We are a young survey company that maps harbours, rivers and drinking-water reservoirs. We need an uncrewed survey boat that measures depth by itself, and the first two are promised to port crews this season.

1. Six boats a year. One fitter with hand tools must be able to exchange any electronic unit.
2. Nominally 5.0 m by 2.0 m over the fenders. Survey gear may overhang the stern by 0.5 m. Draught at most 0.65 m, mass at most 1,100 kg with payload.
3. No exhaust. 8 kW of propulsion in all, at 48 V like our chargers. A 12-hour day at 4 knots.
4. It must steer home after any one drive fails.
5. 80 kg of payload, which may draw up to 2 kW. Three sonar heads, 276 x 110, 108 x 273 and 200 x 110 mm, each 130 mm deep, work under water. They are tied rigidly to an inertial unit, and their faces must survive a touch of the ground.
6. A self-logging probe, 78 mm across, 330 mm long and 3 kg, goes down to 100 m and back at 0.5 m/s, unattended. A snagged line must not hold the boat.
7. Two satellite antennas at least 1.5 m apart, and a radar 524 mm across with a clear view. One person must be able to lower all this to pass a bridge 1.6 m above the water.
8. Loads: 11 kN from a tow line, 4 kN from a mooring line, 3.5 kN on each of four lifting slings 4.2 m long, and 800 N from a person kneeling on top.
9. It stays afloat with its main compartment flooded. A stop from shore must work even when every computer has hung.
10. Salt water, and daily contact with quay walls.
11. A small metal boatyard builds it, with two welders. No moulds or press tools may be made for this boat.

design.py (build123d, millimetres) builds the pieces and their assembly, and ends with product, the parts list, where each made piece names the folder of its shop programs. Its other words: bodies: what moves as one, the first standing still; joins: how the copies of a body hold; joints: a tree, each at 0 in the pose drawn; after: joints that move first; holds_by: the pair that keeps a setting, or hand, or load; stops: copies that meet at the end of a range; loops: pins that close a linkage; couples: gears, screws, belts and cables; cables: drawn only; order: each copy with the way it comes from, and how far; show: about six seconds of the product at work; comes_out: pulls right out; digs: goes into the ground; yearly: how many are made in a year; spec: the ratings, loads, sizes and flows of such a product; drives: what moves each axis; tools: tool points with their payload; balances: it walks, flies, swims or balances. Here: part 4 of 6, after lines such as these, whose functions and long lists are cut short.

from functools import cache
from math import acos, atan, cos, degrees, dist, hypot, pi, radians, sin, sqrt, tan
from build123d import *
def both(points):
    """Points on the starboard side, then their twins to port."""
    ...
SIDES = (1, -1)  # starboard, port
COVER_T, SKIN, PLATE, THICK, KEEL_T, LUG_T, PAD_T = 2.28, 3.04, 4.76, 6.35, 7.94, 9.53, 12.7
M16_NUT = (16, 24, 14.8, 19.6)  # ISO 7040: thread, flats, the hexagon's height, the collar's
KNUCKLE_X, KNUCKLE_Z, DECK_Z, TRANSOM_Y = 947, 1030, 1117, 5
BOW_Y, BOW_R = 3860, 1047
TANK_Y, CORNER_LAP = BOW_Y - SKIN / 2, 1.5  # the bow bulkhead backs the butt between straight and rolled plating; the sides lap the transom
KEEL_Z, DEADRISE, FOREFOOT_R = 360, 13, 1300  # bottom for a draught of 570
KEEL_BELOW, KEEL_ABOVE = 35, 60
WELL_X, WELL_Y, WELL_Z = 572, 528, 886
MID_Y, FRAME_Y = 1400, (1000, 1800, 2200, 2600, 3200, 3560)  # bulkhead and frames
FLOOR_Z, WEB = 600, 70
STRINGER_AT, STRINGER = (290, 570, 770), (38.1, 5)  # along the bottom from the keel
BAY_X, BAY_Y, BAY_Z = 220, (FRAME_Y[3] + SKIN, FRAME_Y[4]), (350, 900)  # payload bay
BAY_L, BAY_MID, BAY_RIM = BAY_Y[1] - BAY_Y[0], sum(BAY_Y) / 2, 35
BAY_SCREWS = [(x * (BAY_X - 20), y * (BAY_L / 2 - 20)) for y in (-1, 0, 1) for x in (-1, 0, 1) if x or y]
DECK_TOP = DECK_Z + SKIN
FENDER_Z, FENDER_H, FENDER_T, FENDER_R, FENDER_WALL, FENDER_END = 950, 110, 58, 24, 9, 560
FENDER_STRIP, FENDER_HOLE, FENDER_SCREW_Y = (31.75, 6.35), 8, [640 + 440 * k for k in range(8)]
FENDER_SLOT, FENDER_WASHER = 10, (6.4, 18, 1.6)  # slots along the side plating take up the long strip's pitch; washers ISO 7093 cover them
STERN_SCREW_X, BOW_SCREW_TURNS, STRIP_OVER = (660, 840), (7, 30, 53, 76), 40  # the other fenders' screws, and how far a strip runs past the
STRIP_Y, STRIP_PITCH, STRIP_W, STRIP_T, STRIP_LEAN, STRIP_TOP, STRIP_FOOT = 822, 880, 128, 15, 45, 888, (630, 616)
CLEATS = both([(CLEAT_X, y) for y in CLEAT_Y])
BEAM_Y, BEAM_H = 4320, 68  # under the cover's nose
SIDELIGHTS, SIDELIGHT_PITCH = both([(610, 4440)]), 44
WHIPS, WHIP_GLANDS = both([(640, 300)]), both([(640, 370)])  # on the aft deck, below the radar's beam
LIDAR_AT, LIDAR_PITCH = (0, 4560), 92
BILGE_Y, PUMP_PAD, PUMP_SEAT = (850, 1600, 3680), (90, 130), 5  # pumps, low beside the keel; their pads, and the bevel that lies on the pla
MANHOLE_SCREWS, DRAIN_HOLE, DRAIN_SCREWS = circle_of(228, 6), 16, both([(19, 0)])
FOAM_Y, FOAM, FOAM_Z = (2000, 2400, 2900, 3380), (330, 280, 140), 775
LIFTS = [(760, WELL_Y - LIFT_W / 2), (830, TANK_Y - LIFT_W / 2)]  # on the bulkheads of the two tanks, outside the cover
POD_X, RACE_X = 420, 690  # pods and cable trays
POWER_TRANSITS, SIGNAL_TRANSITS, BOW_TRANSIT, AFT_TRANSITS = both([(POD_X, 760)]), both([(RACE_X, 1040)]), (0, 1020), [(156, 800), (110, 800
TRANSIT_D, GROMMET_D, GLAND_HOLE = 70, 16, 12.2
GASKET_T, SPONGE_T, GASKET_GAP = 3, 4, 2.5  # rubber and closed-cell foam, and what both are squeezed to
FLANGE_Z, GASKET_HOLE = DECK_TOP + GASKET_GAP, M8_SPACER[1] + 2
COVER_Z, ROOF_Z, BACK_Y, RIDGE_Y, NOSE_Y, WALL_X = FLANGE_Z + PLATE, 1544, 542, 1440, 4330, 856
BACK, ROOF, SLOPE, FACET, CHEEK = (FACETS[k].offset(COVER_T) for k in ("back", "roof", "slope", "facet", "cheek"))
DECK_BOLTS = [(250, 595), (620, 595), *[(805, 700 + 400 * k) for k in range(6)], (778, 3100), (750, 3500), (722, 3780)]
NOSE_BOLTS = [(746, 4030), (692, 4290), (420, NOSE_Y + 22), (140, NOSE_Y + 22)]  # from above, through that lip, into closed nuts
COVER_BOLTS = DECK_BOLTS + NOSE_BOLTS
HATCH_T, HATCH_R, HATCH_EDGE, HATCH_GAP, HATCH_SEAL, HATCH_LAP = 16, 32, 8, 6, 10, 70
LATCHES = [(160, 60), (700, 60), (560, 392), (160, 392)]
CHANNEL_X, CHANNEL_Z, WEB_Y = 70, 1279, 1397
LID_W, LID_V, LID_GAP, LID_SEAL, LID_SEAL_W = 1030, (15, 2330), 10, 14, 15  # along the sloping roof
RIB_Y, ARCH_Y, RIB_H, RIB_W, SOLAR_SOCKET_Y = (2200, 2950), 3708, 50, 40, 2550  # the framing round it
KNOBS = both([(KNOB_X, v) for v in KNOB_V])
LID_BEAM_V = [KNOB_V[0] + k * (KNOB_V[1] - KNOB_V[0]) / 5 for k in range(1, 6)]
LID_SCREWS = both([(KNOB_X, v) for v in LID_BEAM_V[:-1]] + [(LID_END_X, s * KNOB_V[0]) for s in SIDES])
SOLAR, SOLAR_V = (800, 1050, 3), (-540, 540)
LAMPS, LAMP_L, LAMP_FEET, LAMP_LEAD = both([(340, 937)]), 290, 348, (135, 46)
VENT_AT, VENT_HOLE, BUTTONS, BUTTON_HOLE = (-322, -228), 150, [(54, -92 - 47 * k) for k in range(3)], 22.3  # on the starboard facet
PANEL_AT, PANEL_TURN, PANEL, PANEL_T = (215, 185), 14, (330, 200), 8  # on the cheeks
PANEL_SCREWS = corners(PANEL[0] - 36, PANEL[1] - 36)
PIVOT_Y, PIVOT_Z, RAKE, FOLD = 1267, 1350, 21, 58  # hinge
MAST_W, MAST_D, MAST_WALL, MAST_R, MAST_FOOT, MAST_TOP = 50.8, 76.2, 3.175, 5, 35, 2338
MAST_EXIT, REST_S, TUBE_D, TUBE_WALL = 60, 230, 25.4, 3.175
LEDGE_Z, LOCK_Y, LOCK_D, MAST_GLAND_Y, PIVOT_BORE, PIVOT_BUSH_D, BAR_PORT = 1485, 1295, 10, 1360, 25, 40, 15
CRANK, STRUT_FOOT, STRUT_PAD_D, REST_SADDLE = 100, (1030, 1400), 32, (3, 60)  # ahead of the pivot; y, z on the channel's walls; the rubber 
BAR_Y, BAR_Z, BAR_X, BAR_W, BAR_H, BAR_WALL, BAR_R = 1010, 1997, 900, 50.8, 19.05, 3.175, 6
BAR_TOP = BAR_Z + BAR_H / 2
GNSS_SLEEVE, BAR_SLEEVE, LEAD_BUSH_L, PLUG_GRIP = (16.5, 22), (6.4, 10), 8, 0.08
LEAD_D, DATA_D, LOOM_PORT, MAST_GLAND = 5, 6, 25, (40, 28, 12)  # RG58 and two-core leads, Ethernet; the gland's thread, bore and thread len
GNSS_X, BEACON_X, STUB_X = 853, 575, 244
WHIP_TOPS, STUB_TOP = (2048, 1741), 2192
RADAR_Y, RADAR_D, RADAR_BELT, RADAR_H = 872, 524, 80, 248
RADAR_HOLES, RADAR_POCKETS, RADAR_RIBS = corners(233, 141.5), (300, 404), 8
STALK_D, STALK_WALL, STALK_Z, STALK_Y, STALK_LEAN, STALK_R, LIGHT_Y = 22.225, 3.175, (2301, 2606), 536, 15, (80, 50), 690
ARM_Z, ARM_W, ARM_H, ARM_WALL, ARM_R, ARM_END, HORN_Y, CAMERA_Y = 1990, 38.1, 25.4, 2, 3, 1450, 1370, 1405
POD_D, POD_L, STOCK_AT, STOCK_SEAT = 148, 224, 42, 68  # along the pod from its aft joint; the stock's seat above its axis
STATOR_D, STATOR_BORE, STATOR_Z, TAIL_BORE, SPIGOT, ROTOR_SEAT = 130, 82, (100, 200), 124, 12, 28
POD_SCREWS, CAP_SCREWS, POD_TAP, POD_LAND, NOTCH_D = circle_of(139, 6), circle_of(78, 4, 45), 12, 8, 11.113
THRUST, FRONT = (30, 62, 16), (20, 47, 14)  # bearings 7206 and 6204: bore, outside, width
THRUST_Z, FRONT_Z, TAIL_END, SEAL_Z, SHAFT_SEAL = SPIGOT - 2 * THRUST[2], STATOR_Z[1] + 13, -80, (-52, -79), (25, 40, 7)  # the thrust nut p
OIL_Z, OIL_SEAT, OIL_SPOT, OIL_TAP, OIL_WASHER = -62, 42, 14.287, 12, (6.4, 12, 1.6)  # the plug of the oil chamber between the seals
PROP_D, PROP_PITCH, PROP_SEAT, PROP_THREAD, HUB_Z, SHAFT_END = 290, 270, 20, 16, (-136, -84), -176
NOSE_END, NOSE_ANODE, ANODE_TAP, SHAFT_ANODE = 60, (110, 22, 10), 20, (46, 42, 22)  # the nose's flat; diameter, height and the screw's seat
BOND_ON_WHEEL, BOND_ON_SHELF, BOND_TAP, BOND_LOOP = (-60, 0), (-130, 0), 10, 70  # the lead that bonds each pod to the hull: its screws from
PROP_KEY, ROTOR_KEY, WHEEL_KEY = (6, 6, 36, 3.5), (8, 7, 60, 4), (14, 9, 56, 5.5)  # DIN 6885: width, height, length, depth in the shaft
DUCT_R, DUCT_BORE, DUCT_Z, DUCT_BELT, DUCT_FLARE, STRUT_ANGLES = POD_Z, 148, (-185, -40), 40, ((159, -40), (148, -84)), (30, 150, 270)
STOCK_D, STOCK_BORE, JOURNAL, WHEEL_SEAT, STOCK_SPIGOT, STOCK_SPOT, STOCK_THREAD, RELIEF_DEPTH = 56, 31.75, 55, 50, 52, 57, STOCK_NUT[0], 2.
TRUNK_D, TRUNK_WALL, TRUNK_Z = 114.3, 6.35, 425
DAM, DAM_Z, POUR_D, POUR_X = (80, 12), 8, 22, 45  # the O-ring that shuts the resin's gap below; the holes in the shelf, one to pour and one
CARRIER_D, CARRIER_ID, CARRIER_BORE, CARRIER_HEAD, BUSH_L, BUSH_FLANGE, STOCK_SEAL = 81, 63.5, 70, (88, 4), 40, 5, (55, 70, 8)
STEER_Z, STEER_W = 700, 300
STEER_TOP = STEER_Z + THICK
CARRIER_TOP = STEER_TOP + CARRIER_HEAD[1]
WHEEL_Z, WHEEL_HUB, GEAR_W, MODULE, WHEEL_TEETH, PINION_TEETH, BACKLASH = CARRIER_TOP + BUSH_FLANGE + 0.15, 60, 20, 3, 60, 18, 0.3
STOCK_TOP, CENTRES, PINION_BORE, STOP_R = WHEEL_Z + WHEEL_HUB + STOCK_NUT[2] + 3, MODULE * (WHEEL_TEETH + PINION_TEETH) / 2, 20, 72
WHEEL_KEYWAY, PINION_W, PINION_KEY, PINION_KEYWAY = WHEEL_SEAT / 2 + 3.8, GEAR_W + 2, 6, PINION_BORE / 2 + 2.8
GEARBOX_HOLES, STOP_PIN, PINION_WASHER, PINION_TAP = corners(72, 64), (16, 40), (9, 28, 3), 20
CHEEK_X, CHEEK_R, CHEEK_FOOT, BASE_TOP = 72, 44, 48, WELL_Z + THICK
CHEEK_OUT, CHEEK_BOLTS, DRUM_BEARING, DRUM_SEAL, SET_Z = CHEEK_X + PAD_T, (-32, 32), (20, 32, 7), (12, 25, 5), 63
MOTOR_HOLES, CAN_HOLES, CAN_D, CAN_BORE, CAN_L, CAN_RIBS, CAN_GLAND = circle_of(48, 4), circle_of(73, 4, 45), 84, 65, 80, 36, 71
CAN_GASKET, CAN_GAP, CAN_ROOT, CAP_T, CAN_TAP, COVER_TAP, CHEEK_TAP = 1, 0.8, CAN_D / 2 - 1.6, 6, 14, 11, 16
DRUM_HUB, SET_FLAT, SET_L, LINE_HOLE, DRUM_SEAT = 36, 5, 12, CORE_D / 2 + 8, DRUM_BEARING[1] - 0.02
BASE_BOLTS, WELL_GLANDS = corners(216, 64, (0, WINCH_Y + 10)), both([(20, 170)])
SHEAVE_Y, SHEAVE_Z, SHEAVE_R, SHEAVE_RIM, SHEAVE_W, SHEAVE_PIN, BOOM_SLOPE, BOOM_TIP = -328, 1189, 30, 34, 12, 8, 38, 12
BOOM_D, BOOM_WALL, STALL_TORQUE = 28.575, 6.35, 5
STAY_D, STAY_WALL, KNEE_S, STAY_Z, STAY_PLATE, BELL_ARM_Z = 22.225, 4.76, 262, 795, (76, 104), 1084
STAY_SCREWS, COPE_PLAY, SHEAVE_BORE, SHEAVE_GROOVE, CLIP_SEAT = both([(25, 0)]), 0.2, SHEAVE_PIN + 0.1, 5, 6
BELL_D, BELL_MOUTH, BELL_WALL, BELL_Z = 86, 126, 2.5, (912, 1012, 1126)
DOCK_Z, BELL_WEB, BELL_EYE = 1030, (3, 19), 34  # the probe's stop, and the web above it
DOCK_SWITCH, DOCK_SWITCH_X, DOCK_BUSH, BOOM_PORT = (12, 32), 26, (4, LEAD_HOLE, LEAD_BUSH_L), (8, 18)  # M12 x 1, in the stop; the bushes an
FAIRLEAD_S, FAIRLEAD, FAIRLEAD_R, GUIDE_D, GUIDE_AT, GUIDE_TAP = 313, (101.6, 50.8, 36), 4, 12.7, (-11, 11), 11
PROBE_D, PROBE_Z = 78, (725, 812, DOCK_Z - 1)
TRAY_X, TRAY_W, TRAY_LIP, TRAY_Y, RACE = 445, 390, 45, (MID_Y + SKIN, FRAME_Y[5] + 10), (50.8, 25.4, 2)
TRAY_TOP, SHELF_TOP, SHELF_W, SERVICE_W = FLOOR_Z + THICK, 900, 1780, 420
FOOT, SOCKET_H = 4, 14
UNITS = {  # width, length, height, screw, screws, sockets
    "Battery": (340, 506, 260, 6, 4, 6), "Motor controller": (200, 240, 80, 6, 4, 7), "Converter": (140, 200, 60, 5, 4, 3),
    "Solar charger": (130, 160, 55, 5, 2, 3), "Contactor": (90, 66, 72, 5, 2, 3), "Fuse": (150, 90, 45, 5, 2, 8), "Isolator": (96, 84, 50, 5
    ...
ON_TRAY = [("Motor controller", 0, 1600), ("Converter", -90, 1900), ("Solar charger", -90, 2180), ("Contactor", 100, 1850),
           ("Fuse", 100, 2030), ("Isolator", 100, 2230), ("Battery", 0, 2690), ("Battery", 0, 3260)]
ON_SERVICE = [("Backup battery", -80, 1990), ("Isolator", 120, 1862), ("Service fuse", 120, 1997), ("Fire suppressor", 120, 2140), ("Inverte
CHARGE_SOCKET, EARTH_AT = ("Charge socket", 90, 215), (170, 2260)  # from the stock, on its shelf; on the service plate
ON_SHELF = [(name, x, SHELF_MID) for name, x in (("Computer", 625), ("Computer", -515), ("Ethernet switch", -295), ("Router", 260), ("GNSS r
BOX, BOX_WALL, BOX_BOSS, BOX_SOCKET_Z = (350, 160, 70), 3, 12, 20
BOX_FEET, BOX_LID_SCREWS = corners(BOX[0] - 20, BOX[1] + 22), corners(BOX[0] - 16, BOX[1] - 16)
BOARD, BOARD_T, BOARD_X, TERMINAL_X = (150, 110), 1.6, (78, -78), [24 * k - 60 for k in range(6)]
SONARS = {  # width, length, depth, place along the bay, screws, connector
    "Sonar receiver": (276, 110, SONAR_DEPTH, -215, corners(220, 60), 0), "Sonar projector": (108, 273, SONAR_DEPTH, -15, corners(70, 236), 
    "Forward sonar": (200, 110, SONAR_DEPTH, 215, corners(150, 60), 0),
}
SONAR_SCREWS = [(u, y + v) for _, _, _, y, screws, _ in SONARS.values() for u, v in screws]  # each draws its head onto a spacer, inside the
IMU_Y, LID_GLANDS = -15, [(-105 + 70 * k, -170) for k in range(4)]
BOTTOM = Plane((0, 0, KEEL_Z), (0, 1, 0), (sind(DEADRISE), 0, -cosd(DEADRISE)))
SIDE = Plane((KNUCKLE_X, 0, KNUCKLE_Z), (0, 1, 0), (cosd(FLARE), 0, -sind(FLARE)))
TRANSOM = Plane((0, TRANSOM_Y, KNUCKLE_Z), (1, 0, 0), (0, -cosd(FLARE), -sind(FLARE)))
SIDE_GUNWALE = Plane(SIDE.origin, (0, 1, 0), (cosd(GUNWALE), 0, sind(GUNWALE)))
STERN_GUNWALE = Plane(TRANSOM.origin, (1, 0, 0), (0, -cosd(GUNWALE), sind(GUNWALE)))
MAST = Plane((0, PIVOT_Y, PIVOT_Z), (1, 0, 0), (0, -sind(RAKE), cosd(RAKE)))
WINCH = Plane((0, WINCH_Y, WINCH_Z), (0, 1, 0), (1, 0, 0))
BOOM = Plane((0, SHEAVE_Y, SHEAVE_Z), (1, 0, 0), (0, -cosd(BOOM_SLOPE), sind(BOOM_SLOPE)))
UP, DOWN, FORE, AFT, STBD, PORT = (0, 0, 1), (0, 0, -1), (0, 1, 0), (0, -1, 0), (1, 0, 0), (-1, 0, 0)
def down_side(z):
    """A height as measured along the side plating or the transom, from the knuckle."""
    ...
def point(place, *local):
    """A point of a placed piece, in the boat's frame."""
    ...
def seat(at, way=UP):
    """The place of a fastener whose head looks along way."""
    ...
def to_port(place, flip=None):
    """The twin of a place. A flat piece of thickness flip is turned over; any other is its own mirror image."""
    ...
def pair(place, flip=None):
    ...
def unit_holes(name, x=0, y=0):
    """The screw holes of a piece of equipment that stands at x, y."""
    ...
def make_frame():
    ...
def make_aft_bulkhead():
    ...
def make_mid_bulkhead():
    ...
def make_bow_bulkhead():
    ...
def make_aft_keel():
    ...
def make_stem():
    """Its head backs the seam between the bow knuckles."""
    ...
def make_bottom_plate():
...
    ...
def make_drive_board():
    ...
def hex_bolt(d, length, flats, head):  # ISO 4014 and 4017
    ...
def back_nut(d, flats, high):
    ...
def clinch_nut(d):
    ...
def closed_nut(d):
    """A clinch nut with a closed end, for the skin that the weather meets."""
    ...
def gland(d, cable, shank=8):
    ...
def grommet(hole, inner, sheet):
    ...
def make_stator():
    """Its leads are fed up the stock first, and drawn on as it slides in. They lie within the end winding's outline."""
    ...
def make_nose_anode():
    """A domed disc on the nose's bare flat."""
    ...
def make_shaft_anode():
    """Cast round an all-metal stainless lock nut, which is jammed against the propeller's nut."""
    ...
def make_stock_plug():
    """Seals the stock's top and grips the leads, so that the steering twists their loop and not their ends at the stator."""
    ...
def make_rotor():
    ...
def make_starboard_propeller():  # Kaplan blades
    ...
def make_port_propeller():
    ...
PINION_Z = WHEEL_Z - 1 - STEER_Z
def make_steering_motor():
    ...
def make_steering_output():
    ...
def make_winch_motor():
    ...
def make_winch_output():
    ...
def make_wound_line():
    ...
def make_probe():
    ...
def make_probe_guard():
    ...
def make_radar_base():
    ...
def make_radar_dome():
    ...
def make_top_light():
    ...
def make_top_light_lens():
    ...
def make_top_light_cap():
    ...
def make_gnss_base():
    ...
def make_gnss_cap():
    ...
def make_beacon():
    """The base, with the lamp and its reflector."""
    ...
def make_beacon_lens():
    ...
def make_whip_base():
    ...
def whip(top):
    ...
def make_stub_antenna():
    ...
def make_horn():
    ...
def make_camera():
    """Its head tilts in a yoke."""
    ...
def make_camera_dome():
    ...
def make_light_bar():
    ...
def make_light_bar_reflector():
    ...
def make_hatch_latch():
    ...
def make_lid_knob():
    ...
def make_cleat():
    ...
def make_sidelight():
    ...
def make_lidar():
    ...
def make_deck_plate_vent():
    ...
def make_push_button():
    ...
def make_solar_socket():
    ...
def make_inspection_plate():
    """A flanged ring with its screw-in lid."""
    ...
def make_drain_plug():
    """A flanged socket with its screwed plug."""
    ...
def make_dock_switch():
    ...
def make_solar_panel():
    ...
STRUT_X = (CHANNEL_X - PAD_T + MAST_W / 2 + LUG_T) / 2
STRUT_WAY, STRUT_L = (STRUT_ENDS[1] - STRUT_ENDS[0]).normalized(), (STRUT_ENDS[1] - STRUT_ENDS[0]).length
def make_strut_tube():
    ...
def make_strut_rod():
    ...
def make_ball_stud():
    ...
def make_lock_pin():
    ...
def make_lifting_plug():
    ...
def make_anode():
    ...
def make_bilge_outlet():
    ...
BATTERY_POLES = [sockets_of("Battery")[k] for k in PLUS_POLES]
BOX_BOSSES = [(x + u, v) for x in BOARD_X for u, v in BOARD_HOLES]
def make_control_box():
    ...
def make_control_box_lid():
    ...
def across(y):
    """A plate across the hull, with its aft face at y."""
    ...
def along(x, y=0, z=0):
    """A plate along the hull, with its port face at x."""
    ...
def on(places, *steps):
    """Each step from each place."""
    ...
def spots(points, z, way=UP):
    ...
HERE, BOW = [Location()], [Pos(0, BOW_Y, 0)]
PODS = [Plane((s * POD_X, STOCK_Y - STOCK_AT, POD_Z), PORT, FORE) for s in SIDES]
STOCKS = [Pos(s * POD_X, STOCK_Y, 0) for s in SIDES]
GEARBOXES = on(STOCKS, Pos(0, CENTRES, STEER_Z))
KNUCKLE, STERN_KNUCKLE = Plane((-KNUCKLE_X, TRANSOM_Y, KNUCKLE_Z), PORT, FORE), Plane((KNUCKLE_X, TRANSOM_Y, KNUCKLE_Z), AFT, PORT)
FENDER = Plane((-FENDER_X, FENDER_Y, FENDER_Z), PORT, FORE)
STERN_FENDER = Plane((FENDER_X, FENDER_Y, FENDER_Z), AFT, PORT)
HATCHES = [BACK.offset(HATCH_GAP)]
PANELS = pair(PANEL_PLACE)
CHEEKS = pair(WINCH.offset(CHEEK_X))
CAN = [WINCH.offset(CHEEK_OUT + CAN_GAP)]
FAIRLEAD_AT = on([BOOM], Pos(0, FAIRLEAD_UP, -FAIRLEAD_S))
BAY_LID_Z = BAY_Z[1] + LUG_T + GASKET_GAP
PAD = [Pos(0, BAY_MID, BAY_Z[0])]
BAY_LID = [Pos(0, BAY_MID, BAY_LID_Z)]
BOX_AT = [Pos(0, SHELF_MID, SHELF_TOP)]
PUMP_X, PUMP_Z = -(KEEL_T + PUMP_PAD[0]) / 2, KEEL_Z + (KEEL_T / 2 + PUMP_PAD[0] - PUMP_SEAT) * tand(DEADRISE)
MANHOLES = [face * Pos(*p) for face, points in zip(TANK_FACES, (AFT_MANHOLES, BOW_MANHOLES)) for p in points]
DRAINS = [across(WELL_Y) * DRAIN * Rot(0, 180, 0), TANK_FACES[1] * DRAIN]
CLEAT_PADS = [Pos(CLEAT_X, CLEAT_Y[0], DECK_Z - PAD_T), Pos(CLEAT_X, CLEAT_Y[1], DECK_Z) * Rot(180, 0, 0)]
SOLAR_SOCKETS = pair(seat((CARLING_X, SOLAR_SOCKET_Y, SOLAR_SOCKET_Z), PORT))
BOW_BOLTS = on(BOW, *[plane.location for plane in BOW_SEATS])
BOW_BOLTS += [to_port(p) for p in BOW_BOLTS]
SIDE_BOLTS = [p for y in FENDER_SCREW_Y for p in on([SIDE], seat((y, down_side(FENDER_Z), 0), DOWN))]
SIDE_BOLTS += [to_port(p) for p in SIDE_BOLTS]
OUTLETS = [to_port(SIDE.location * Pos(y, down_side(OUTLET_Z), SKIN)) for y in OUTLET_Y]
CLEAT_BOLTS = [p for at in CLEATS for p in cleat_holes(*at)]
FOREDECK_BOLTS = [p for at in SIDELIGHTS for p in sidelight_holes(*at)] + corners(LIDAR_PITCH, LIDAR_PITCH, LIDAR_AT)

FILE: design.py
REST = on([MAST], Rot(FOLD, 0, 0) * Pos(0, -(MAST_D + TUBE_D) / 2 - REST_SADDLE[0], REST_S) * Rot(0, 90, 0))
STRUTS = [Plane((s * STRUT_X, *STRUT_FOOT), (s, 0, 0), STRUT_WAY).location for s in SIDES]
STRUT_PADS, CRANKS = pair(seat((CHANNEL_X, *STRUT_FOOT), PORT)), pair(Plane(point(MAST, MAST_W / 2, 0, 0), MAST.y_dir, STBD), LUG_T)

AT = {
    # hull
    "Aft keel": [along(-KEEL_T / 2)], "Stem": [along(-KEEL_T / 2, BOW_Y)], "Frame": [across(y) for y in FRAME_Y],
    "Aft bulkhead": [across(WELL_Y)], "Mid bulkhead": [across(MID_Y)], "Bow bulkhead": [across(TANK_Y)],
    "Stringer": [p for u in STRINGER_AT for p in pair(Plane(point(BOTTOM, STRINGER_Y, u, -STRINGER[0] / 2), BOTTOM.y_dir, FORE))],
    "Bottom plate": pair(BOTTOM, PLATE), "Starboard side": [SIDE.location], "Port side": [to_port(SIDE, SKIN)], "Transom": [TRANSOM.location],
    "Starboard forefoot": BOW, "Port forefoot": BOW, "Starboard bow plate": BOW, "Port bow plate": BOW, "Starboard bow gunwale": BOW, "Port bow gunwale": BOW,
    "Port knuckle": [KNUCKLE.location], "Starboard knuckle": [to_port(KNUCKLE)], "Starboard stern knuckle": [STERN_KNUCKLE.location], "Port stern knuckle": [to_port(STERN_KNUCKLE)],
    "Starboard bow knuckle": [Pos(0, BOW_Y, KNUCKLE_Z)], "Port bow knuckle": [Pos(0, BOW_Y, KNUCKLE_Z)],
    "Side gunwale": pair(SIDE_GUNWALE, SKIN), "Stern gunwale": pair(STERN_GUNWALE, SKIN), "Well tub": HERE,
    "Deck plate": pair(Pos(0, 0, DECK_Z), SKIN), "Foredeck": [Pos(0, 0, DECK_Z)], "Foredeck beam": [across(BEAM_Y + PLATE - SKIN)],
    "Cleat pad": CLEAT_PADS + [to_port(p, PAD_T) for p in CLEAT_PADS], "Sonar runner": [along(BAY_X), along(-BAY_X - KEEL_T)],
    "Inspection plate": MANHOLES, "Inspection screw": on(MANHOLES, *spots(MANHOLE_SCREWS, FOOT)), "Drain plug": DRAINS, "Drain screw": on(DRAINS, *spots(DRAIN_SCREWS, FOOT)),
    "Spray rail": pair(Plane(RAIL[0], z_dir=RAIL[1] - RAIL[0])), "Starboard bow rail": BOW, "Port bow rail": BOW,
    "Lifting socket": spots(both(LIFTS), DECK_Z), "Lifting plug": spots(both(LIFTS), DECK_TOP),
    "Anode": [p for y in (400, 3500) for p in pair(Plane((KEEL_T / 2, y, KEEL_Z - KEEL_BELOW + 13), FORE, STBD))],
    "Buoyancy block": [p for y in FOAM_Y for p in pair(Plane(point(SIDE, y - FOAM[0] / 2, down_side(FOAM_Z), -FOAM[2] / 2), SIDE.y_dir, FORE))],
    "Sonar pad": PAD, "Bay side": [along(x, BAY_MID, BAY_Z[1] - BAY_H / 2) for x in (BAY_X - PLATE, -BAY_X)],
    "Bay end": [Plane((0, y, BAY_Z[1] - BAY_H / 2), STBD, AFT).location for y in (BAY_Y[0] + PLATE, BAY_Y[1])],
    "Bay rim": [Pos(0, BAY_MID, BAY_Z[1])], "Bay gasket": [Pos(0, BAY_MID, BAY_Z[1] + LUG_T - (SPONGE_T - GASKET_GAP) / 2)], "Bay lid": BAY_LID,
    "Bay spacer": on(BAY_LID, *spots(BAY_SCREWS, -GASKET_GAP)),
    "Bay screw": on(BAY_LID, *spots(BAY_SCREWS, THICK)), "Bay gland": on(BAY_LID, *spots(LID_GLANDS, THICK)),
    "Battery tray": [Pos(s * TRAY_X, 0, FLOOR_Z) for s in SIDES], "Service plate": [Pos(0, 0, FLOOR_Z)], "Electronics shelf": [Pos(0, 0, SHELF_TOP)],
    "Cable tray": [Plane((s * RACE_X, TRAY_Y[0], FLOOR_Z), PORT, FORE).location for s in SIDES], "Pump pad": [Pos(PUMP_X, y, PUMP_Z) for y in BILGE_Y],
    "Transit grommet": [across(MID_Y) * Pos(*p) for p in POWER_TRANSITS + SIGNAL_TRANSITS] + [across(TANK_Y) * Pos(*BOW_TRANSIT)],
    "Bulkhead gland": [seat((x, WELL_Y + SKIN, z), FORE) for x, z in AFT_TRANSITS], "Bulkhead gland nut": [seat((x, WELL_Y, z), AFT) for x, z in AFT_TRANSITS],
    "Well gland": spots(WELL_GLANDS, WELL_Z) + spots(WHIP_GLANDS, DECK_TOP),  # and those beside the whips
    "Well gland nut": spots(WELL_GLANDS, WELL_Z - SKIN, DOWN) + spots(WHIP_GLANDS, DECK_Z, DOWN),
    "Bilge outlet": OUTLETS, "Outlet nut": on(OUTLETS, seat((0, 0, -SKIN), DOWN)),
    # fenders and deck fittings
    "Port fender": [FENDER.location], "Starboard fender": [to_port(FENDER)], "Starboard stern fender": [STERN_FENDER.location], "Port stern fender": [to_port(STERN_FENDER)],
    "Fender corner": [STERN_FENDER.location, FENDER.location],
    "Fender cap": [Plane((s * (FENDER_END + FENDER_R), FENDER_Y, FENDER_Z), TRANSOM.z_dir, (-s, 0, 0)).location for s in SIDES],
    "Starboard bow fender": [Pos(0, BOW_Y, FENDER_Z)], "Port bow fender": [Pos(0, BOW_Y, FENDER_Z)],
    "Fender strip": pair(SIDE.location * Pos(0, down_side(FENDER_Z), BAR_BACK), FENDER_STRIP[1]),
    "Stern fender strip": pair(TRANSOM.location * Pos(0, down_side(FENDER_Z), PLATE + FENDER_WALL), FENDER_STRIP[1]),
    "Stern fender screw": on([TRANSOM], *spots(both([(x, down_side(FENDER_Z)) for x in STERN_SCREW_X]), 0, DOWN)),
    "Starboard bow fender strip": BOW, "Port bow fender strip": BOW, "Bow fender screw": on(BOW_BOLTS, Pos(0, 0, BAR_BACK + FENDER_STRIP[1])),

    "Bow fender nut": on(BOW_BOLTS, seat((0, 0, 0), DOWN)), "Fender plug": on(BOW_BOLTS, Pos(0, 0, SKIN + FENDER_T)),
    "Fender washer": SIDE_BOLTS, "Fender screw": on(SIDE_BOLTS, Pos(0, 0, FENDER_WASHER[2])),
    "Aft rubbing strip": pair(SIDE.location * Pos(STRIP_Y, down_side(STRIP_TOP), SKIN), STRIP_T),
    "Rubbing strip": [p for k in (1, 2, 3) for p in pair(SIDE.location * Pos(STRIP_Y + k * STRIP_PITCH, down_side(STRIP_TOP), SKIN), STRIP_T)],
    "Cleat": [Pos(*p, DECK_TOP) for p in CLEATS], "Cleat screw": spots(CLEAT_BOLTS, DECK_TOP + 31),
    "Whip base": spots(WHIPS, DECK_TOP), "Whip screw": spots(WHIPS, DECK_Z, DOWN), "Long whip": [Pos(*WHIPS[1], DECK_TOP)], "Short whip": [Pos(*WHIPS[0], DECK_TOP)],
    "Starboard sidelight": [Pos(*SIDELIGHTS[0], DECK_TOP)], "Port sidelight": [Pos(*SIDELIGHTS[1], DECK_TOP)], "Lidar": [Pos(*LIDAR_AT, DECK_TOP)],
    "Foredeck screw": spots(FOREDECK_BOLTS, DECK_TOP + FOOT), "Foredeck nut": spots(FOREDECK_BOLTS, DECK_Z, DOWN),
    # cover
    "Cover gasket": pair(Pos(0, 0, DECK_TOP - (SPONGE_T - GASKET_GAP) / 2), SPONGE_T), "Cover spacer": spots(both(COVER_BOLTS), DECK_TOP),
    "Cover flange": pair(Pos(0, 0, FLANGE_Z), PLATE),
    "Cover nut": spots(both(DECK_BOLTS), COVER_Z), "Nose nut": spots(both(NOSE_BOLTS), DECK_Z, DOWN),
    "Cover bolt": spots(both(DECK_BOLTS), DECK_Z, DOWN) + spots(both(NOSE_BOLTS), COVER_Z), "Cover web": [across(WEB_Y)],
    "Cover back": HERE, "Cover roof": HERE, "Cover slope": HERE, "Cover nose": HERE, "Starboard facet": HERE, "Port facet": HERE,
    "Starboard cheek": HERE, "Port cheek": HERE, "Starboard wall": HERE, "Port wall": HERE, "Starboard corner": HERE, "Port corner": HERE,
    "Starboard channel edge": HERE, "Port channel edge": HERE,
    "Channel wall": [along(CHANNEL_X), along(-CHANNEL_X - PLATE)], "Channel floor": [Pos(0, 0, CHANNEL_Z - PLATE)], "Mast ledge": [Pos(0, 0, LEDGE_Z)],
    "Mast rest": REST, "Mast gland": spots([(0, MAST_GLAND_Y)], CHANNEL_Z), "Mast gland nut": spots([(0, MAST_GLAND_Y)], CHANNEL_Z - PLATE, DOWN),
    "Aft cover rib": pair(across(RIB_Y[0]), SKIN), "Fore cover rib": pair(across(RIB_Y[1]), SKIN), "Cover arch": [across(ARCH_Y)],
    "Carling": [along(CARLING_X), along(-CARLING_X - PLATE)], "Solar socket": SOLAR_SOCKETS, "Solar socket nut": on(SOLAR_SOCKETS, seat((0, 0, -PLATE), DOWN)),
    "Lid beam": on([LID], *[Plane((0, v + PLATE / 2, LID_GAP), STBD, AFT).location for v in LID_BEAM_V]),
    "Starboard hatch": on(HATCHES, Pos()), "Port hatch": on(HATCHES, Pos()), "Hatch seal": pair(BACK.offset((HATCH_GAP - HATCH_SEAL) / 2), HATCH_SEAL),
    "Hatch spacer": on([BACK], *spots(both(LATCHES), 0)), "Hatch latch": on(HATCHES, *[Pos(*p, HATCH_T) for p in both(LATCHES)]), "Latch nut": on([BACK], *spots(both(LATCHES), -COVER_T, DOWN)),
    "Roof lid": on([LID], Pos(0, 0, LID_GAP)), "Lid seal": on([LID], Pos(0, 0, (LID_GAP - LID_SEAL) / 2)),
    "Lid knob": on([LID], *spots(KNOBS, LID_GAP + COVER_T)), "Knob nut": on([LID], *spots(KNOBS, -COVER_T, DOWN)),
    "Lid screw": on([LID], *spots(LID_SCREWS, LID_GAP + COVER_T)), "Lid nut": on([LID], *spots(LID_SCREWS, -COVER_T, DOWN)),
    "Lid spacer": on([LID], *spots(KNOBS + LID_SCREWS, 0)),
    "Solar panel": on([LID], *[Pos(0, v, LID_GAP + COVER_T) for v in SOLAR_V]),
    "Dark panel": PANELS, "Panel screw": on(PANELS, *spots(PANEL_SCREWS, PANEL_T)),
    "Light bar": [Pos(*p, ROOF_Z + COVER_T) for p in LAMPS], "Light bar reflector": [Pos(*p, ROOF_Z + COVER_T) for p in LAMPS],
    "Light bar screw": spots(LAMP_BOLTS, ROOF_Z + COVER_T + 10), "Light bar nut": spots(LAMP_BOLTS, ROOF_Z, DOWN), "Roof grommet": spots(LAMP_LEADS, ROOF_Z),
    "Vent": on([FACET], Pos(*VENT_AT)), "Push button": on([FACET], *spots(BUTTONS, 0)), "Button nut": on([FACET], *spots(BUTTONS, -COVER_T, DOWN)),
    # mast
    "Mast tube": [MAST.location], "Pivot bush": pair(seat((MAST_W / 2, PIVOT_Y, PIVOT_Z), STBD)), "Mast tongue": [Pos(0, 0, TONGUE_Z)],
    "Pivot washer": pair(seat((CHANNEL_X + PLATE, PIVOT_Y, PIVOT_Z), STBD)),
    "Pivot bolt": [seat((-CHANNEL_X - PLATE - 3, PIVOT_Y, PIVOT_Z), PORT)], "Pivot nut": [seat((CHANNEL_X + PLATE + 3, PIVOT_Y, PIVOT_Z), STBD)],
    "Lock pin": [Pos(0, LOCK_Y, TONGUE_Z + THICK)], "Mast crank": CRANKS, "Strut pad": STRUT_PADS, "Rest saddle": REST, "Strut tube": STRUTS, "Strut rod": STRUTS,
    "Pad stud": on(STRUT_PADS, Pos(0, 0, PAD_T)), "Crank stud": pair(seat(point(MAST, MAST_W / 2 + LUG_T, CRANK, 0), STBD)),
    "Crossbar": pair(along(MAST_W / 2, BAR_Y, BAR_Z)), "Crossbar plug": pair(along(BAR_X, BAR_Y, BAR_Z)),
    "GNSS sleeve": spots(both([(GNSS_X, BAR_Y)]), BAR_TOP - BAR_H), "Crossbar sleeve": spots(both([(BEACON_X, BAR_Y), (STUB_X, BAR_Y)]), BAR_TOP - BAR_H),
    "Lead bush": [Pos(0, HORN_Y, HORN_Z - LEAD_BUSH_L), Pos(0, LIGHT_Y, LIGHT_Z - LEAD_BUSH_L)],
    "Short lead bush": [*spots(both([(x, BAR_Y) for x in BAR_LEADS[:3]]), BAR_TOP - BAR_WALL), seat((0, CAMERA_Y, ARM_Z - ARM_H / 2 + BAR_WALL), DOWN)],
    "Stalk plug": [seat((0, *STALK_PATH[-1]), FORE)],
    "Radar plate": [Pos(0, RADAR_Y, MAST_TOP)],
    "Light stalk": HERE, "Light pad": [Pos(0, LIGHT_Y, LIGHT_Z - PLATE)],
    "Horn arm": [Plane((0, ARM_Y, ARM_Z), PORT, FORE).location], "Arm cheek": pair(along(ARM_W / 2, ARM_Y, ARM_Z), SKIN), "Horn plate": [Pos(0, 0, HORN_Z - PLATE)],
    "Radar base": [Pos(0, RADAR_Y, MAST_TOP + THICK)], "Radar dome": [Pos(0, RADAR_Y, MAST_TOP + THICK)],
    "Radar screw": spots([(x, RADAR_Y + y) for x, y in RADAR_HOLES], MAST_TOP, DOWN),
    "Top light": [Pos(0, LIGHT_Y, LIGHT_Z)], "Top light lens": [Pos(0, LIGHT_Y, LIGHT_Z)], "Top light cap": [Pos(0, LIGHT_Y, LIGHT_Z)],
    "Top light screw": spots([(x, LIGHT_Y) for x, _ in LIGHT_SCREWS], LIGHT_Z + 5),
    "GNSS antenna": spots(both([(GNSS_X, BAR_Y)]), BAR_TOP), "GNSS cap": spots(both([(GNSS_X, BAR_Y)]), BAR_TOP), "GNSS bolt": spots(both([(GNSS_X, BAR_Y)]), BAR_TOP - BAR_H, DOWN),
    "Beacon": spots(both([(BEACON_X, BAR_Y)]), BAR_TOP), "Beacon lens": spots(both([(BEACON_X, BAR_Y)]), BAR_TOP), "Beacon screw": spots(both([(BEACON_X, BAR_Y)]), BAR_TOP - BAR_H, DOWN),
    "Stub antenna": spots(both([(STUB_X, BAR_Y)]), BAR_TOP), "Stub screw": spots(both([(STUB_X, BAR_Y)]), BAR_TOP - BAR_H, DOWN),
    "Horn": [Pos(0, HORN_Y, HORN_Z)], "Horn screw": spots(HORN_SCREWS, HORN_Z + 4),
    "Camera": [Pos(0, CAMERA_Y, ARM_Z - ARM_H / 2)], "Camera dome": [Pos(0, CAMERA_Y, ARM_Z - ARM_H / 2)], "Camera screw": spots(CAMERA_SCREWS, ARM_Z - ARM_H / 2 - 4, DOWN),
    # pods
    "Pod housing": on(PODS, Pos()), "Pod tail": on(PODS, Pos()), "Pod nose": on(PODS, Pos(0, 0, POD_L)), "Duct": on(PODS, Pos()),
    "Duct strut": on(PODS, *[Rot(0, 0, a) * Plane.XZ.offset(-THICK / 2).location for a in STRUT_ANGLES]),
    "Stator": on(PODS, Pos()), "Rotor": on(PODS, Pos()), "Propeller shaft": on(PODS, Pos()),
    "Thrust bearing inner": on(PODS, Pos(0, 0, THRUST_Z + THRUST[2]), Pos(0, 0, THRUST_Z)), "Thrust bearing outer": on(PODS, Pos(0, 0, THRUST_Z + THRUST[2]), Pos(0, 0, THRUST_Z)),
    "Front bearing inner": on(PODS, Pos(0, 0, FRONT_Z)), "Front bearing outer": on(PODS, Pos(0, 0, FRONT_Z)),
    "Shaft nut": on(PODS, seat((0, 0, THRUST_Z), DOWN)), "Bearing cap": on(PODS, Pos(0, 0, SPIGOT)), "Bearing cap screw": on(PODS, *spots(CAP_SCREWS, SPIGOT + PLATE)),
    "Shaft seal": on(PODS, *[seat((0, 0, z + SHAFT_SEAL[2]), DOWN) for z in SEAL_Z]),
    "Oil washer": on(PODS, seat((0, OIL_SEAT, OIL_Z), FORE)), "Oil plug": on(PODS, seat((0, OIL_SEAT + OIL_WASHER[2], OIL_Z), FORE)),
    "Tail O-ring": on(PODS, Pos(0, 0, SPIGOT / 2)), "Nose O-ring": on(PODS, Pos(0, 0, POD_L - SPIGOT / 2)),
    "Tail screw": on(PODS, *spots(POD_SCREWS, -POD_LAND, DOWN)), "Nose screw": on(PODS, *spots(POD_SCREWS, POD_L + POD_LAND)),
    "Rotor key": on(PODS, Pos(0, ROTOR_SEAT / 2 - ROTOR_KEY[3], ROTOR_KEY_Z)), "Propeller key": on(PODS, Pos(0, PROP_SEAT / 2 - PROP_KEY[3], PROP_KEY_Z)),
    "Starboard propeller": [PODS[0].location], "Port propeller": [PODS[1].location],
    "Hub shim": on(PODS, Pos(0, 0, HUB_Z[1])), "Propeller washer": on(PODS, seat((0, 0, HUB_Z[0]), DOWN)), "Propeller nut": on(PODS, seat((0, 0, HUB_Z[0] - 3), DOWN)),
    "Shaft anode": on(PODS, seat((0, 0, HUB_Z[0] - 3 - M16_NUT[3]), DOWN)), "Nose anode": on(PODS, Pos(0, 0, POD_L + NOSE_END)), "Anode screw": on(PODS, Pos(0, 0, POD_L + NOSE_END + NOSE_ANODE[2])),
    # steering
    "Stock": on(STOCKS, Pos(0, 0, STOCK_Z)), "Trunk": on(STOCKS, Pos(0, 0, TRUNK_Z)), "Steering shelf": on(STOCKS, Pos(0, 0, STEER_Z)),
    "Stock bush": on(STOCKS, seat((0, 0, TRUNK_Z), DOWN), Pos(0, 0, CARRIER_TOP)), "Stock seal": on(STOCKS, seat((0, 0, CARRIER_TOP - SEAL_DEPTH + STOCK_SEAL[2]), DOWN)),
    "Bush carrier": on(STOCKS, Pos(0, 0, TRUNK_Z)), "Carrier bedding": on(STOCKS, Pos(0, 0, TRUNK_Z)), "Stock plug": on(STOCKS, Pos(0, 0, STOCK_TOP)),
    "Bedding dam": on(STOCKS, Pos(0, 0, TRUNK_Z + DAM_Z)), "Wheel bond screw": on(STOCKS, Pos(*BOND_ON_WHEEL, WHEEL_Z + GEAR_W)), "Shelf bond screw": on(STOCKS, Pos(*BOND_ON_SHELF, STEER_TOP)),
    "Steering wheel": on(STOCKS, Pos(0, 0, WHEEL_Z)), "Wheel key": on(STOCKS, Pos(0, WHEEL_SEAT / 2 - WHEEL_KEY[3], WHEEL_KEY_Z)),
    "Stock nut": on(STOCKS, Pos(0, 0, WHEEL_Z + WHEEL_HUB)), "Stop pin": on(STOCKS, Pos(0, -STOP_R, WHEEL_Z + GEAR_W - STOP_PIN[1])),
    "Steering motor": GEARBOXES, "Steering output": GEARBOXES, "Steering motor screw": on(GEARBOXES, *spots(GEARBOX_HOLES, THICK)),
    "Steering pinion": on(GEARBOXES, Pos(0, 0, PINION_Z)), "Pinion washer": on(GEARBOXES, Pos(0, 0, PINION_Z + PINION_W)), "Pinion screw": on(GEARBOXES, Pos(0, 0, PINION_Z + PINION_W + PINION_WASHER[2])),
    # winch and boom
    "Drum": [WINCH.location], "Wound line": [WINCH.location], "Winch cheek": CHEEKS, "Drum bearing inner": CHEEKS, "Drum bearing outer": CHEEKS,
    "Winch seal": on([WINCH], seat((0, 0, CHEEK_OUT), DOWN)), "Drum set screw": on([WINCH], seat((0, SET_FLAT + SET_L, SET_Z), FORE)),
    "Winch motor": on([WINCH], Pos(0, 0, CHEEK_OUT)), "Winch output": on([WINCH], Pos(0, 0, CHEEK_OUT)), "Winch motor screw": on(CHEEKS[:1], *spots(MOTOR_HOLES, 0, DOWN)),
    "Winch housing": on(CAN, Pos()), "Winch gasket": on(CAN, Pos(0, 0, -(CAN_GAP + CAN_GASKET) / 2), Pos(0, 0, CAN_L + (CAN_GAP - CAN_GASKET) / 2)),
    "Winch housing screw": on(CHEEKS[:1], *spots(CAN_HOLES, 0, DOWN)), "Winch cap": on(CAN, Pos(0, 0, CAN_L + CAN_GAP)),
    "Winch cap screw": on(CAN, *spots(CAN_HOLES, CAN_L + CAN_GAP + CAP_T)), "Winch gland": on(CAN, seat((CAN_ROOT, 0, CAN_GLAND), STBD)),
    "Bearing cover": on(CHEEKS[1:], Pos(0, 0, PAD_T)), "Bearing cover screw": on(CHEEKS[1:], *spots(CAN_HOLES, 0, DOWN)),
    "Winch base": [Pos(0, 0, WELL_Z)], "Cheek screw": spots(CHEEK_SCREWS, WELL_Z, DOWN),
    "Winch nut": spots(BASE_BOLTS, WELL_Z - SKIN, DOWN), "Winch screw": spots(BASE_BOLTS, BASE_TOP),
    "Boom": [BOOM.location], "Boom stay": [STAY.location], "Stay plate": [STAY_PLANE.location], "Bell arm": [BELL_ARM.location], "Docking bell": [Pos(0, BELL_Y, DOCK_Z)],
    "Bell liner": [Pos(0, BELL_Y, DOCK_Z)],
    "Stay screw": on([STAY_PLANE], *spots(STAY_SCREWS, PLATE)), "Stay nut": on([STAY_PLANE], *spots(STAY_SCREWS, -PLATE, DOWN)),
    "Sheave": [along(0, SHEAVE_Y, SHEAVE_Z)], "Sheave pin": [along(0, SHEAVE_Y, SHEAVE_Z)], "Sheave clip": [along(-BOOM_D / 2 - 0.9, SHEAVE_Y, SHEAVE_Z)],
    "Fairlead saddle": [Plane(point(BOOM, 0, BOOM_D / 2, -FAIRLEAD_S), STBD, BOOM.y_dir).location], "Fairlead": FAIRLEAD_AT, "Fairlead liner": FAIRLEAD_AT,
    "Guide bar": on(FAIRLEAD_AT, *[seat((0, v, 0), STBD) for v in GUIDE_AT]),
    "Guide screw": on(FAIRLEAD_AT, *[seat((s * FAIRLEAD[0] / 2, v, 0), (s, 0, 0)) for s in SIDES for v in GUIDE_AT]),
    "Probe": [Pos(0, BELL_Y, PROBE_Z[2])], "Probe guard": [Pos(0, BELL_Y, PROBE_Z[2])], "Dock switch": [Pos(DOCK_SWITCH_X, BELL_Y, DOCK_Z + BELL_WEB[0])],
    "Dock lead bush": [seat((0, BELL_Y + BELL_D / 2 + 1, BELL_ARM_Z), AFT), seat(point(BOOM, DOCK_BUSH[2] - BOOM_D / 2 - 1, 0, LEAD_OUT), PORT)],
    # control box and payload
    "Earth screw": spots([EARTH_AT], TRAY_TOP), "Control box": BOX_AT, "Control box lid": on(BOX_AT, Pos(0, 0, BOX[2])), "Control box screw": on(BOX_AT, *spots(BOX_FEET, BOX_WALL)),
    "Box lid screw": on(BOX_AT, *spots(BOX_LID_SCREWS, BOX[2] + BOX_WALL)),
    "Drive board": on(BOX_AT, *[Pos(x, 0, BOX_BOSS) for x in BOARD_X]), "Board screw": on(BOX_AT, *spots(BOX_BOSSES, BOX_BOSS + BOARD_T)),
    **{name: on(PAD, Pos(0, sizes[3], -GASKET_GAP)) for name, sizes in SONARS.items()},
    **{f"{name} gasket": on(PAD, Pos(0, sizes[3], -(GASKET_T + GASKET_GAP) / 2)) for name, sizes in SONARS.items()},
    "Sonar screw": on(PAD, *spots(SONAR_SCREWS, PAD_T)), "Sonar spacer": on(PAD, *spots(SONAR_SCREWS, -GASKET_GAP)),
}
STANDING = [
    *[(name, Pos(s * TRAY_X + x, y, TRAY_TOP)) for s in SIDES for name, x, y in ON_TRAY], *[(name, Pos(x, y, TRAY_TOP)) for name, x, y in ON_SERVICE],
    *[(name, Pos(x, y, SHELF_TOP)) for name, x, y in ON_SHELF], *[("Bilge pump", Pos(PUMP_X, y, PUMP_Z + THICK)) for y in BILGE_Y],
    *[(CHARGE_SOCKET[0], place) for place in on(STOCKS, Pos(*CHARGE_SOCKET[1:], STEER_TOP))],
    ("Inertial unit", Pos(0, BAY_MID + IMU_Y, BAY_Z[0] + PAD_T)), ("Sonar interface", Pos(0, BAY_MID + 40, BAY_LID_Z + THICK)),
]
for unit_name, unit_place in STANDING:
    AT.setdefault(unit_name, []).append(unit_place)
    AT.setdefault(f"{unit_name} screw", []).extend(on([unit_place], *spots(unit_holes(unit_name), FOOT)))
OUTLET_POLES, LINK_POLES = (on(AT["Battery"], Pos(*pole, UNITS["Battery"][2] + SOCKET_H)) for pole in BATTERY_POLES)
AT["Terminal fuse"], AT["Solar fuse"] = OUTLET_POLES[::2] + LINK_POLES, OUTLET_POLES[1::2]


def copies(name, piece):
    return [place * piece for place in AT[name]]


if __name__ == "__main__":
    assembly = Compound(children=[
        *copies("Aft keel", make_aft_keel()),  # Aft keel
        *copies("Stem", make_stem()),  # Stem
        *copies("Frame", make_frame()),  # Frame
        *copies("Mid bulkhead", make_mid_bulkhead()),  # Mid bulkhead
        *copies("Bow bulkhead", make_bow_bulkhead()),  # Bow bulkhead
        *copies("Bottom plate", make_bottom_plate()),  # Bottom plate
        *copies("Starboard forefoot", make_starboard_forefoot()),  # Starboard forefoot
        *copies("Port forefoot", make_port_forefoot()),  # Port forefoot
        *copies("Starboard side", make_starboard_side()),  # Starboard side
        *copies("Port side", make_port_side()),  # Port side
        *copies("Starboard bow plate", make_starboard_bow_plate()),  # Starboard bow plate
        *copies("Port bow plate", make_port_bow_plate()),  # Port bow plate
        *copies("Transom", make_transom()),  # Transom
        *copies("Side gunwale", make_side_gunwale()),  # Side gunwale
        *copies("Stern gunwale", make_stern_gunwale()),  # Stern gunwale
        *copies("Starboard bow gunwale", make_starboard_bow_gunwale()),  # Starboard bow gunwale
        *copies("Port bow gunwale", make_port_bow_gunwale()),  # Port bow gunwale
        *copies("Well tub", make_well_tub()),  # Well tub
        *copies("Starboard knuckle", make_starboard_knuckle()),  # Starboard knuckle
        *copies("Port knuckle", make_port_knuckle()),  # Port knuckle
        *copies("Starboard stern knuckle", make_starboard_stern_knuckle()),  # Starboard stern knuckle
        *copies("Port stern knuckle", make_port_stern_knuckle()),  # Port stern knuckle
        *copies("Starboard bow knuckle", make_starboard_bow_knuckle()),  # Starboard bow knuckle
        *copies("Port bow knuckle", make_port_bow_knuckle()),  # Port bow knuckle
        *copies("Deck plate", make_deck_plate()),  # Deck plate
        *copies("Foredeck", make_foredeck()),  # Foredeck
        *copies("Lifting socket", make_lifting_socket()),  # Lifting socket
        *copies("Sonar pad", make_sonar_pad()),  # Sonar pad
        *copies("Bay side", make_bay_side()),  # Bay side
        *copies("Bay end", make_bay_end()),  # Bay end
        *copies("Bay rim", make_bay_rim()),  # Bay rim
        *copies("Bay lid", make_bay_lid()),  # Bay lid
        *copies("Battery tray", make_battery_tray()),  # Battery tray
        *copies("Service plate", make_service_plate()),  # Service plate
        *copies("Electronics shelf", make_electronics_shelf()),  # Electronics shelf
        *copies("Pump pad", make_pump_pad()),  # Pump pad
        *copies("Steering shelf", make_steering_shelf()),  # Steering shelf
        *copies("Mast tongue", make_mast_tongue()),  # Mast tongue
        *copies("Mast crank", make_mast_crank()),  # Mast crank
        *copies("Strut pad", make_strut_pad()),  # Strut pad
        *copies("Radar plate", make_radar_plate()),  # Radar plate
        *copies("Light pad", make_light_pad()),  # Light pad
        *copies("Arm cheek", make_arm_cheek()),  # Arm cheek
        *copies("Horn plate", make_horn_plate()),  # Horn plate
        *copies("Winch base", make_winch_base()),  # Winch base
        *copies("Stay plate", make_stay_plate()),  # Stay plate
        *copies("Fairlead saddle", make_fairlead_saddle()),  # Fairlead saddle
        *copies("Bearing cap", make_bearing_cap()),  # Bearing cap
        *copies("Aft bulkhead", make_aft_bulkhead()),  # Aft bulkhead
        *copies("Cover flange", make_cover_flange()),  # Cover flange
        *copies("Cover web", make_cover_web()),  # Cover web
        *copies("Cover back", make_cover_back()),  # Cover back
        *copies("Cover roof", make_cover_roof()),  # Cover roof
        *copies("Cover slope", make_cover_slope()),  # Cover slope
        *copies("Cover nose", make_cover_nose()),  # Cover nose
        *copies("Starboard facet", make_starboard_facet()),  # Starboard facet
        *copies("Port facet", make_port_facet()),  # Port facet
        *copies("Starboard cheek", make_starboard_cheek()),  # Starboard cheek
        *copies("Port cheek", make_port_cheek()),  # Port cheek
        *copies("Starboard wall", make_starboard_wall()),  # Starboard wall
        *copies("Port wall", make_port_wall()),  # Port wall
        *copies("Starboard corner", make_starboard_corner()),  # Starboard corner
        *copies("Port corner", make_port_corner()),  # Port corner
        *copies("Channel wall", make_channel_wall()),  # Channel wall
        *copies("Starboard channel edge", make_starboard_channel_edge()),  # Starboard channel edge
        *copies("Port channel edge", make_port_channel_edge()),  # Port channel edge
        *copies("Channel floor", make_channel_floor()),  # Channel floor
        *copies("Mast ledge", make_mast_ledge()),  # Mast ledge
        *copies("Roof lid", make_roof_lid()),  # Roof lid
        *copies("Stringer", make_stringer()),  # Stringer
        *copies("Spray rail", make_spray_rail()),  # Spray rail
        *copies("Starboard bow rail", make_starboard_bow_rail()),  # Starboard bow rail
        *copies("Port bow rail", make_port_bow_rail()),  # Port bow rail
        *copies("Cable tray", make_cable_tray()),  # Cable tray
        *copies("Fender strip", make_fender_strip()),  # Fender strip
        *copies("Trunk", make_trunk()),  # Trunk
        *copies("Mast tube", make_mast_tube()),  # Mast tube
        *copies("Crossbar", make_crossbar()),  # Crossbar
        *copies("Horn arm", make_horn_arm()),  # Horn arm
        *copies("Winch cheek", make_winch_cheek()),  # Winch cheek
        *copies("Boom", make_boom()),  # Boom
        *copies("Boom stay", make_boom_stay()),  # Boom stay

        *copies("Bell arm", make_bell_arm()),  # Bell arm
        *copies("Docking bell", make_docking_bell()),  # Docking bell
        *copies("Fairlead", make_fairlead()),  # Fairlead
        *copies("Fairlead liner", make_fairlead_liner()),  # Fairlead liner
        *copies("Mast rest", make_mast_rest()),  # Mast rest
        *copies("Light stalk", make_light_stalk()),  # Light stalk
        *copies("Duct strut", make_duct_strut()),  # Duct strut
        *copies("Pod housing", make_pod_housing()),  # Pod housing
        *copies("Pod tail", make_pod_tail()),  # Pod tail
        *copies("Pod nose", make_pod_nose()),  # Pod nose
        *copies("Duct", make_duct()),  # Duct
        *copies("Stock", make_stock()),  # Stock
        *copies("Drum", make_drum()),  # Drum
        *copies("Winch cap", make_winch_cap()),  # Winch cap
        *copies("Bearing cover", make_bearing_cover()),  # Bearing cover
        *copies("Winch housing", make_winch_housing()),  # Winch housing
        *copies("Steering wheel", make_steering_wheel()),  # Steering wheel
        *copies("Propeller shaft", make_propeller_shaft()),  # Propeller shaft
        *copies("Steering pinion", make_steering_pinion()),  # Steering pinion
        *copies("Sheave pin", make_sheave_pin()),  # Sheave pin
        *copies("Guide bar", make_guide_bar()),  # Guide bar
        *copies("Stock bush", make_stock_bush()),  # Stock bush
        *copies("Pivot bush", make_pivot_bush()),  # Pivot bush
        *copies("Sheave", make_sheave()),  # Sheave
        *copies("Bell liner", make_bell_liner()),  # Bell liner
        *copies("Starboard fender", make_starboard_fender()),  # Starboard fender
        *copies("Port fender", make_port_fender()),  # Port fender
        *copies("Starboard stern fender", make_starboard_stern_fender()),  # Starboard stern fender
        *copies("Port stern fender", make_port_stern_fender()),  # Port stern fender
        *copies("Fender cap", make_fender_cap()),  # Fender cap
        *copies("Fender corner", make_fender_corner()),  # Fender corner
        *copies("Aft rubbing strip", make_aft_rubbing_strip()),  # Aft rubbing strip
        *copies("Rubbing strip", make_rubbing_strip()),  # Rubbing strip
        *copies("Sonar receiver gasket", make_sonar_receiver_gasket()),  # Sonar receiver gasket
        *copies("Sonar projector gasket", make_sonar_projector_gasket()),  # Sonar projector gasket
        *copies("Forward sonar gasket", make_forward_sonar_gasket()),  # Forward sonar gasket
        *copies("Winch gasket", make_winch_gasket()),  # Winch gasket
        *copies("Hatch seal", make_hatch_seal()),  # Hatch seal
        *copies("Lid seal", make_lid_seal()),  # Lid seal
        *copies("Cover gasket", make_cover_gasket()),  # Cover gasket
        *copies("Bay gasket", make_bay_gasket()),  # Bay gasket
        *copies("Buoyancy block", make_buoyancy_block()),  # Buoyancy block
        *copies("Starboard hatch", make_starboard_hatch()),  # Starboard hatch
        *copies("Port hatch", make_port_hatch()),  # Port hatch
        *copies("Dark panel", make_dark_panel()),  # Dark panel
        *copies("Drive board", make_drive_board()),  # Drive board
        *copies("Foredeck beam", make_foredeck_beam()),  # Foredeck beam
        *copies("Cleat pad", make_cleat_pad()),  # Cleat pad
        *copies("Sonar runner", make_sonar_runner()),  # Sonar runner
        *copies("Aft cover rib", make_aft_cover_rib()),  # Aft cover rib
        *copies("Fore cover rib", make_fore_cover_rib()),  # Fore cover rib
        *copies("Cover arch", make_cover_arch()),  # Cover arch
        *copies("Carling", make_carling()),  # Carling
        *copies("Lid beam", make_lid_beam()),  # Lid beam
        *copies("Stern fender strip", make_stern_fender_strip()),  # Stern fender strip
        *copies("Bush carrier", make_bush_carrier()),  # Bush carrier
        *copies("Carrier bedding", make_carrier_bedding()),  # Carrier bedding
        *copies("Starboard bow fender", make_starboard_bow_fender()),  # Starboard bow fender
        *copies("Port bow fender", make_port_bow_fender()),  # Port bow fender
        *copies("Starboard bow fender strip", make_starboard_bow_fender_strip()),  # Starboard bow fender strip
        *copies("Port bow fender strip", make_port_bow_fender_strip()),  # Port bow fender strip
        *copies("Inspection plate", make_inspection_plate()),  # Inspection plate
        *copies("Drain plug", make_drain_plug()),  # Drain plug
        *copies("Solar socket", make_solar_socket()),  # Solar socket
        *copies("Dock switch", make_dock_switch()),  # Dock switch
        *copies("Stock plug", make_stock_plug()),  # Stock plug
        *copies("Anode", make_anode()),  # Anode
        *copies("Nose anode", make_nose_anode()),  # Nose anode
        *copies("Shaft anode", make_shaft_anode()),  # Shaft anode
        *copies("Lifting plug", make_lifting_plug()),  # Lifting plug
        *copies("Fender plug", make_fender_plug()),  # Fender plug
        *copies("Bilge outlet", make_bilge_outlet()),  # Bilge outlet
        *copies("Cleat", make_cleat()),  # Cleat
        *copies("Lidar", make_lidar()),  # Lidar
        *copies("Hatch latch", make_hatch_latch()),  # Hatch latch
        *copies("Lid knob", make_lid_knob()),  # Lid knob
        *copies("Solar panel", make_solar_panel()),  # Solar panel
        *copies("Light bar", make_light_bar()),  # Light bar
        *copies("Light bar reflector", make_light_bar_reflector()),  # Light bar reflector
        *copies("Push button", make_push_button()),  # Push button
        *copies("Lock pin", make_lock_pin()),  # Lock pin
        *copies("Strut tube", make_strut_tube()),  # Strut tube
        *copies("Strut rod", make_strut_rod()),  # Strut rod
        *copies("Pad stud", make_ball_stud()),  # Pad stud
        *copies("Crank stud", make_ball_stud()),  # Crank stud
        *copies("Rest saddle", make_rest_saddle()),  # Rest saddle
        *copies("Crossbar plug", make_crossbar_plug()),  # Crossbar plug
        *copies("Stalk plug", make_stalk_plug()),  # Stalk plug
        *copies("Radar base", make_radar_base()),  # Radar base
        *copies("Radar dome", make_radar_dome()),  # Radar dome
        *copies("Top light", make_top_light()),  # Top light
        *copies("Top light lens", make_top_light_lens()),  # Top light lens
        *copies("Top light cap", make_top_light_cap()),  # Top light cap
        *copies("GNSS cap", make_gnss_cap()),  # GNSS cap
        *copies("Beacon", make_beacon()),  # Beacon
        *copies("Beacon lens", make_beacon_lens()),  # Beacon lens
        *copies("Stub antenna", make_stub_antenna()),  # Stub antenna
        *copies("Whip base", make_whip_base()),  # Whip base
        *copies("Horn", make_horn()),  # Horn
        *copies("Camera", make_camera()),  # Camera
        *copies("Camera dome", make_camera_dome()),  # Camera dome
        *copies("Stator", make_stator()),  # Stator
        *copies("Rotor", make_rotor()),  # Rotor
        *copies("Starboard propeller", make_starboard_propeller()),  # Starboard propeller
        *copies("Port propeller", make_port_propeller()),  # Port propeller
        *copies("Steering motor", make_steering_motor()),  # Steering motor
        *copies("Steering output", make_steering_output()),  # Steering output
        *copies("Winch motor", make_winch_motor()),  # Winch motor
        *copies("Winch output", make_winch_output()),  # Winch output
        *copies("Wound line", make_wound_line()),  # Wound line
        *copies("Probe", make_probe()),  # Probe
        *copies("Probe guard", make_probe_guard()),  # Probe guard
        *copies("Control box", make_control_box()),  # Control box
        *copies("Control box lid", make_control_box_lid()),  # Control box lid
        *copies("Starboard sidelight", make_sidelight()),  # Starboard sidelight
        *copies("Port sidelight", make_sidelight()),  # Port sidelight
        *copies("Vent", make_deck_plate_vent()),  # Vent
        *copies("GNSS antenna", make_gnss_base()),  # GNSS antenna
        *copies("Pivot bolt", hex_bolt(16, 180, 24, 10)),  # Pivot bolt
        *copies("GNSS bolt", hex_bolt(15.875, 38.1, 23.8, 10)),  # GNSS bolt
        *copies("Long whip", whip(WHIP_TOPS[0])),  # Long whip
        *copies("Short whip", whip(WHIP_TOPS[1])),  # Short whip
        *copies("Cover nut", clinch_nut(8)),  # Cover nut
        *copies("Knob nut", closed_nut(8)),  # Knob nut
        *copies("Lid nut", closed_nut(8)),  # Lid nut
        *copies("Light bar nut", closed_nut(8)),  # Light bar nut
        *copies("Latch nut", closed_nut(6)),  # Latch nut
        *copies("Winch nut", closed_nut(6)),  # Winch nut
        *copies("Bow fender nut", closed_nut(6)),  # Bow fender nut
        *copies("Nose nut", closed_nut(8)),  # Nose nut
        *copies("Stay nut", closed_nut(6)),  # Stay nut
        *copies("Foredeck nut", closed_nut(5)),  # Foredeck nut
        *copies("Mast gland", gland(*MAST_GLAND)),  # Mast gland
        *copies("Mast gland nut", back_nut(MAST_GLAND[0], 46, 6)),  # Mast gland nut
        *copies("Solar socket nut", back_nut(22, 27, 4)),  # Solar socket nut
        *copies("Bulkhead gland nut", back_nut(12, 15, 4)),  # Bulkhead gland nut
        *copies("Transit grommet", grommet(TRANSIT_D, TRANSIT_D - 8, SKIN)),  # Transit grommet
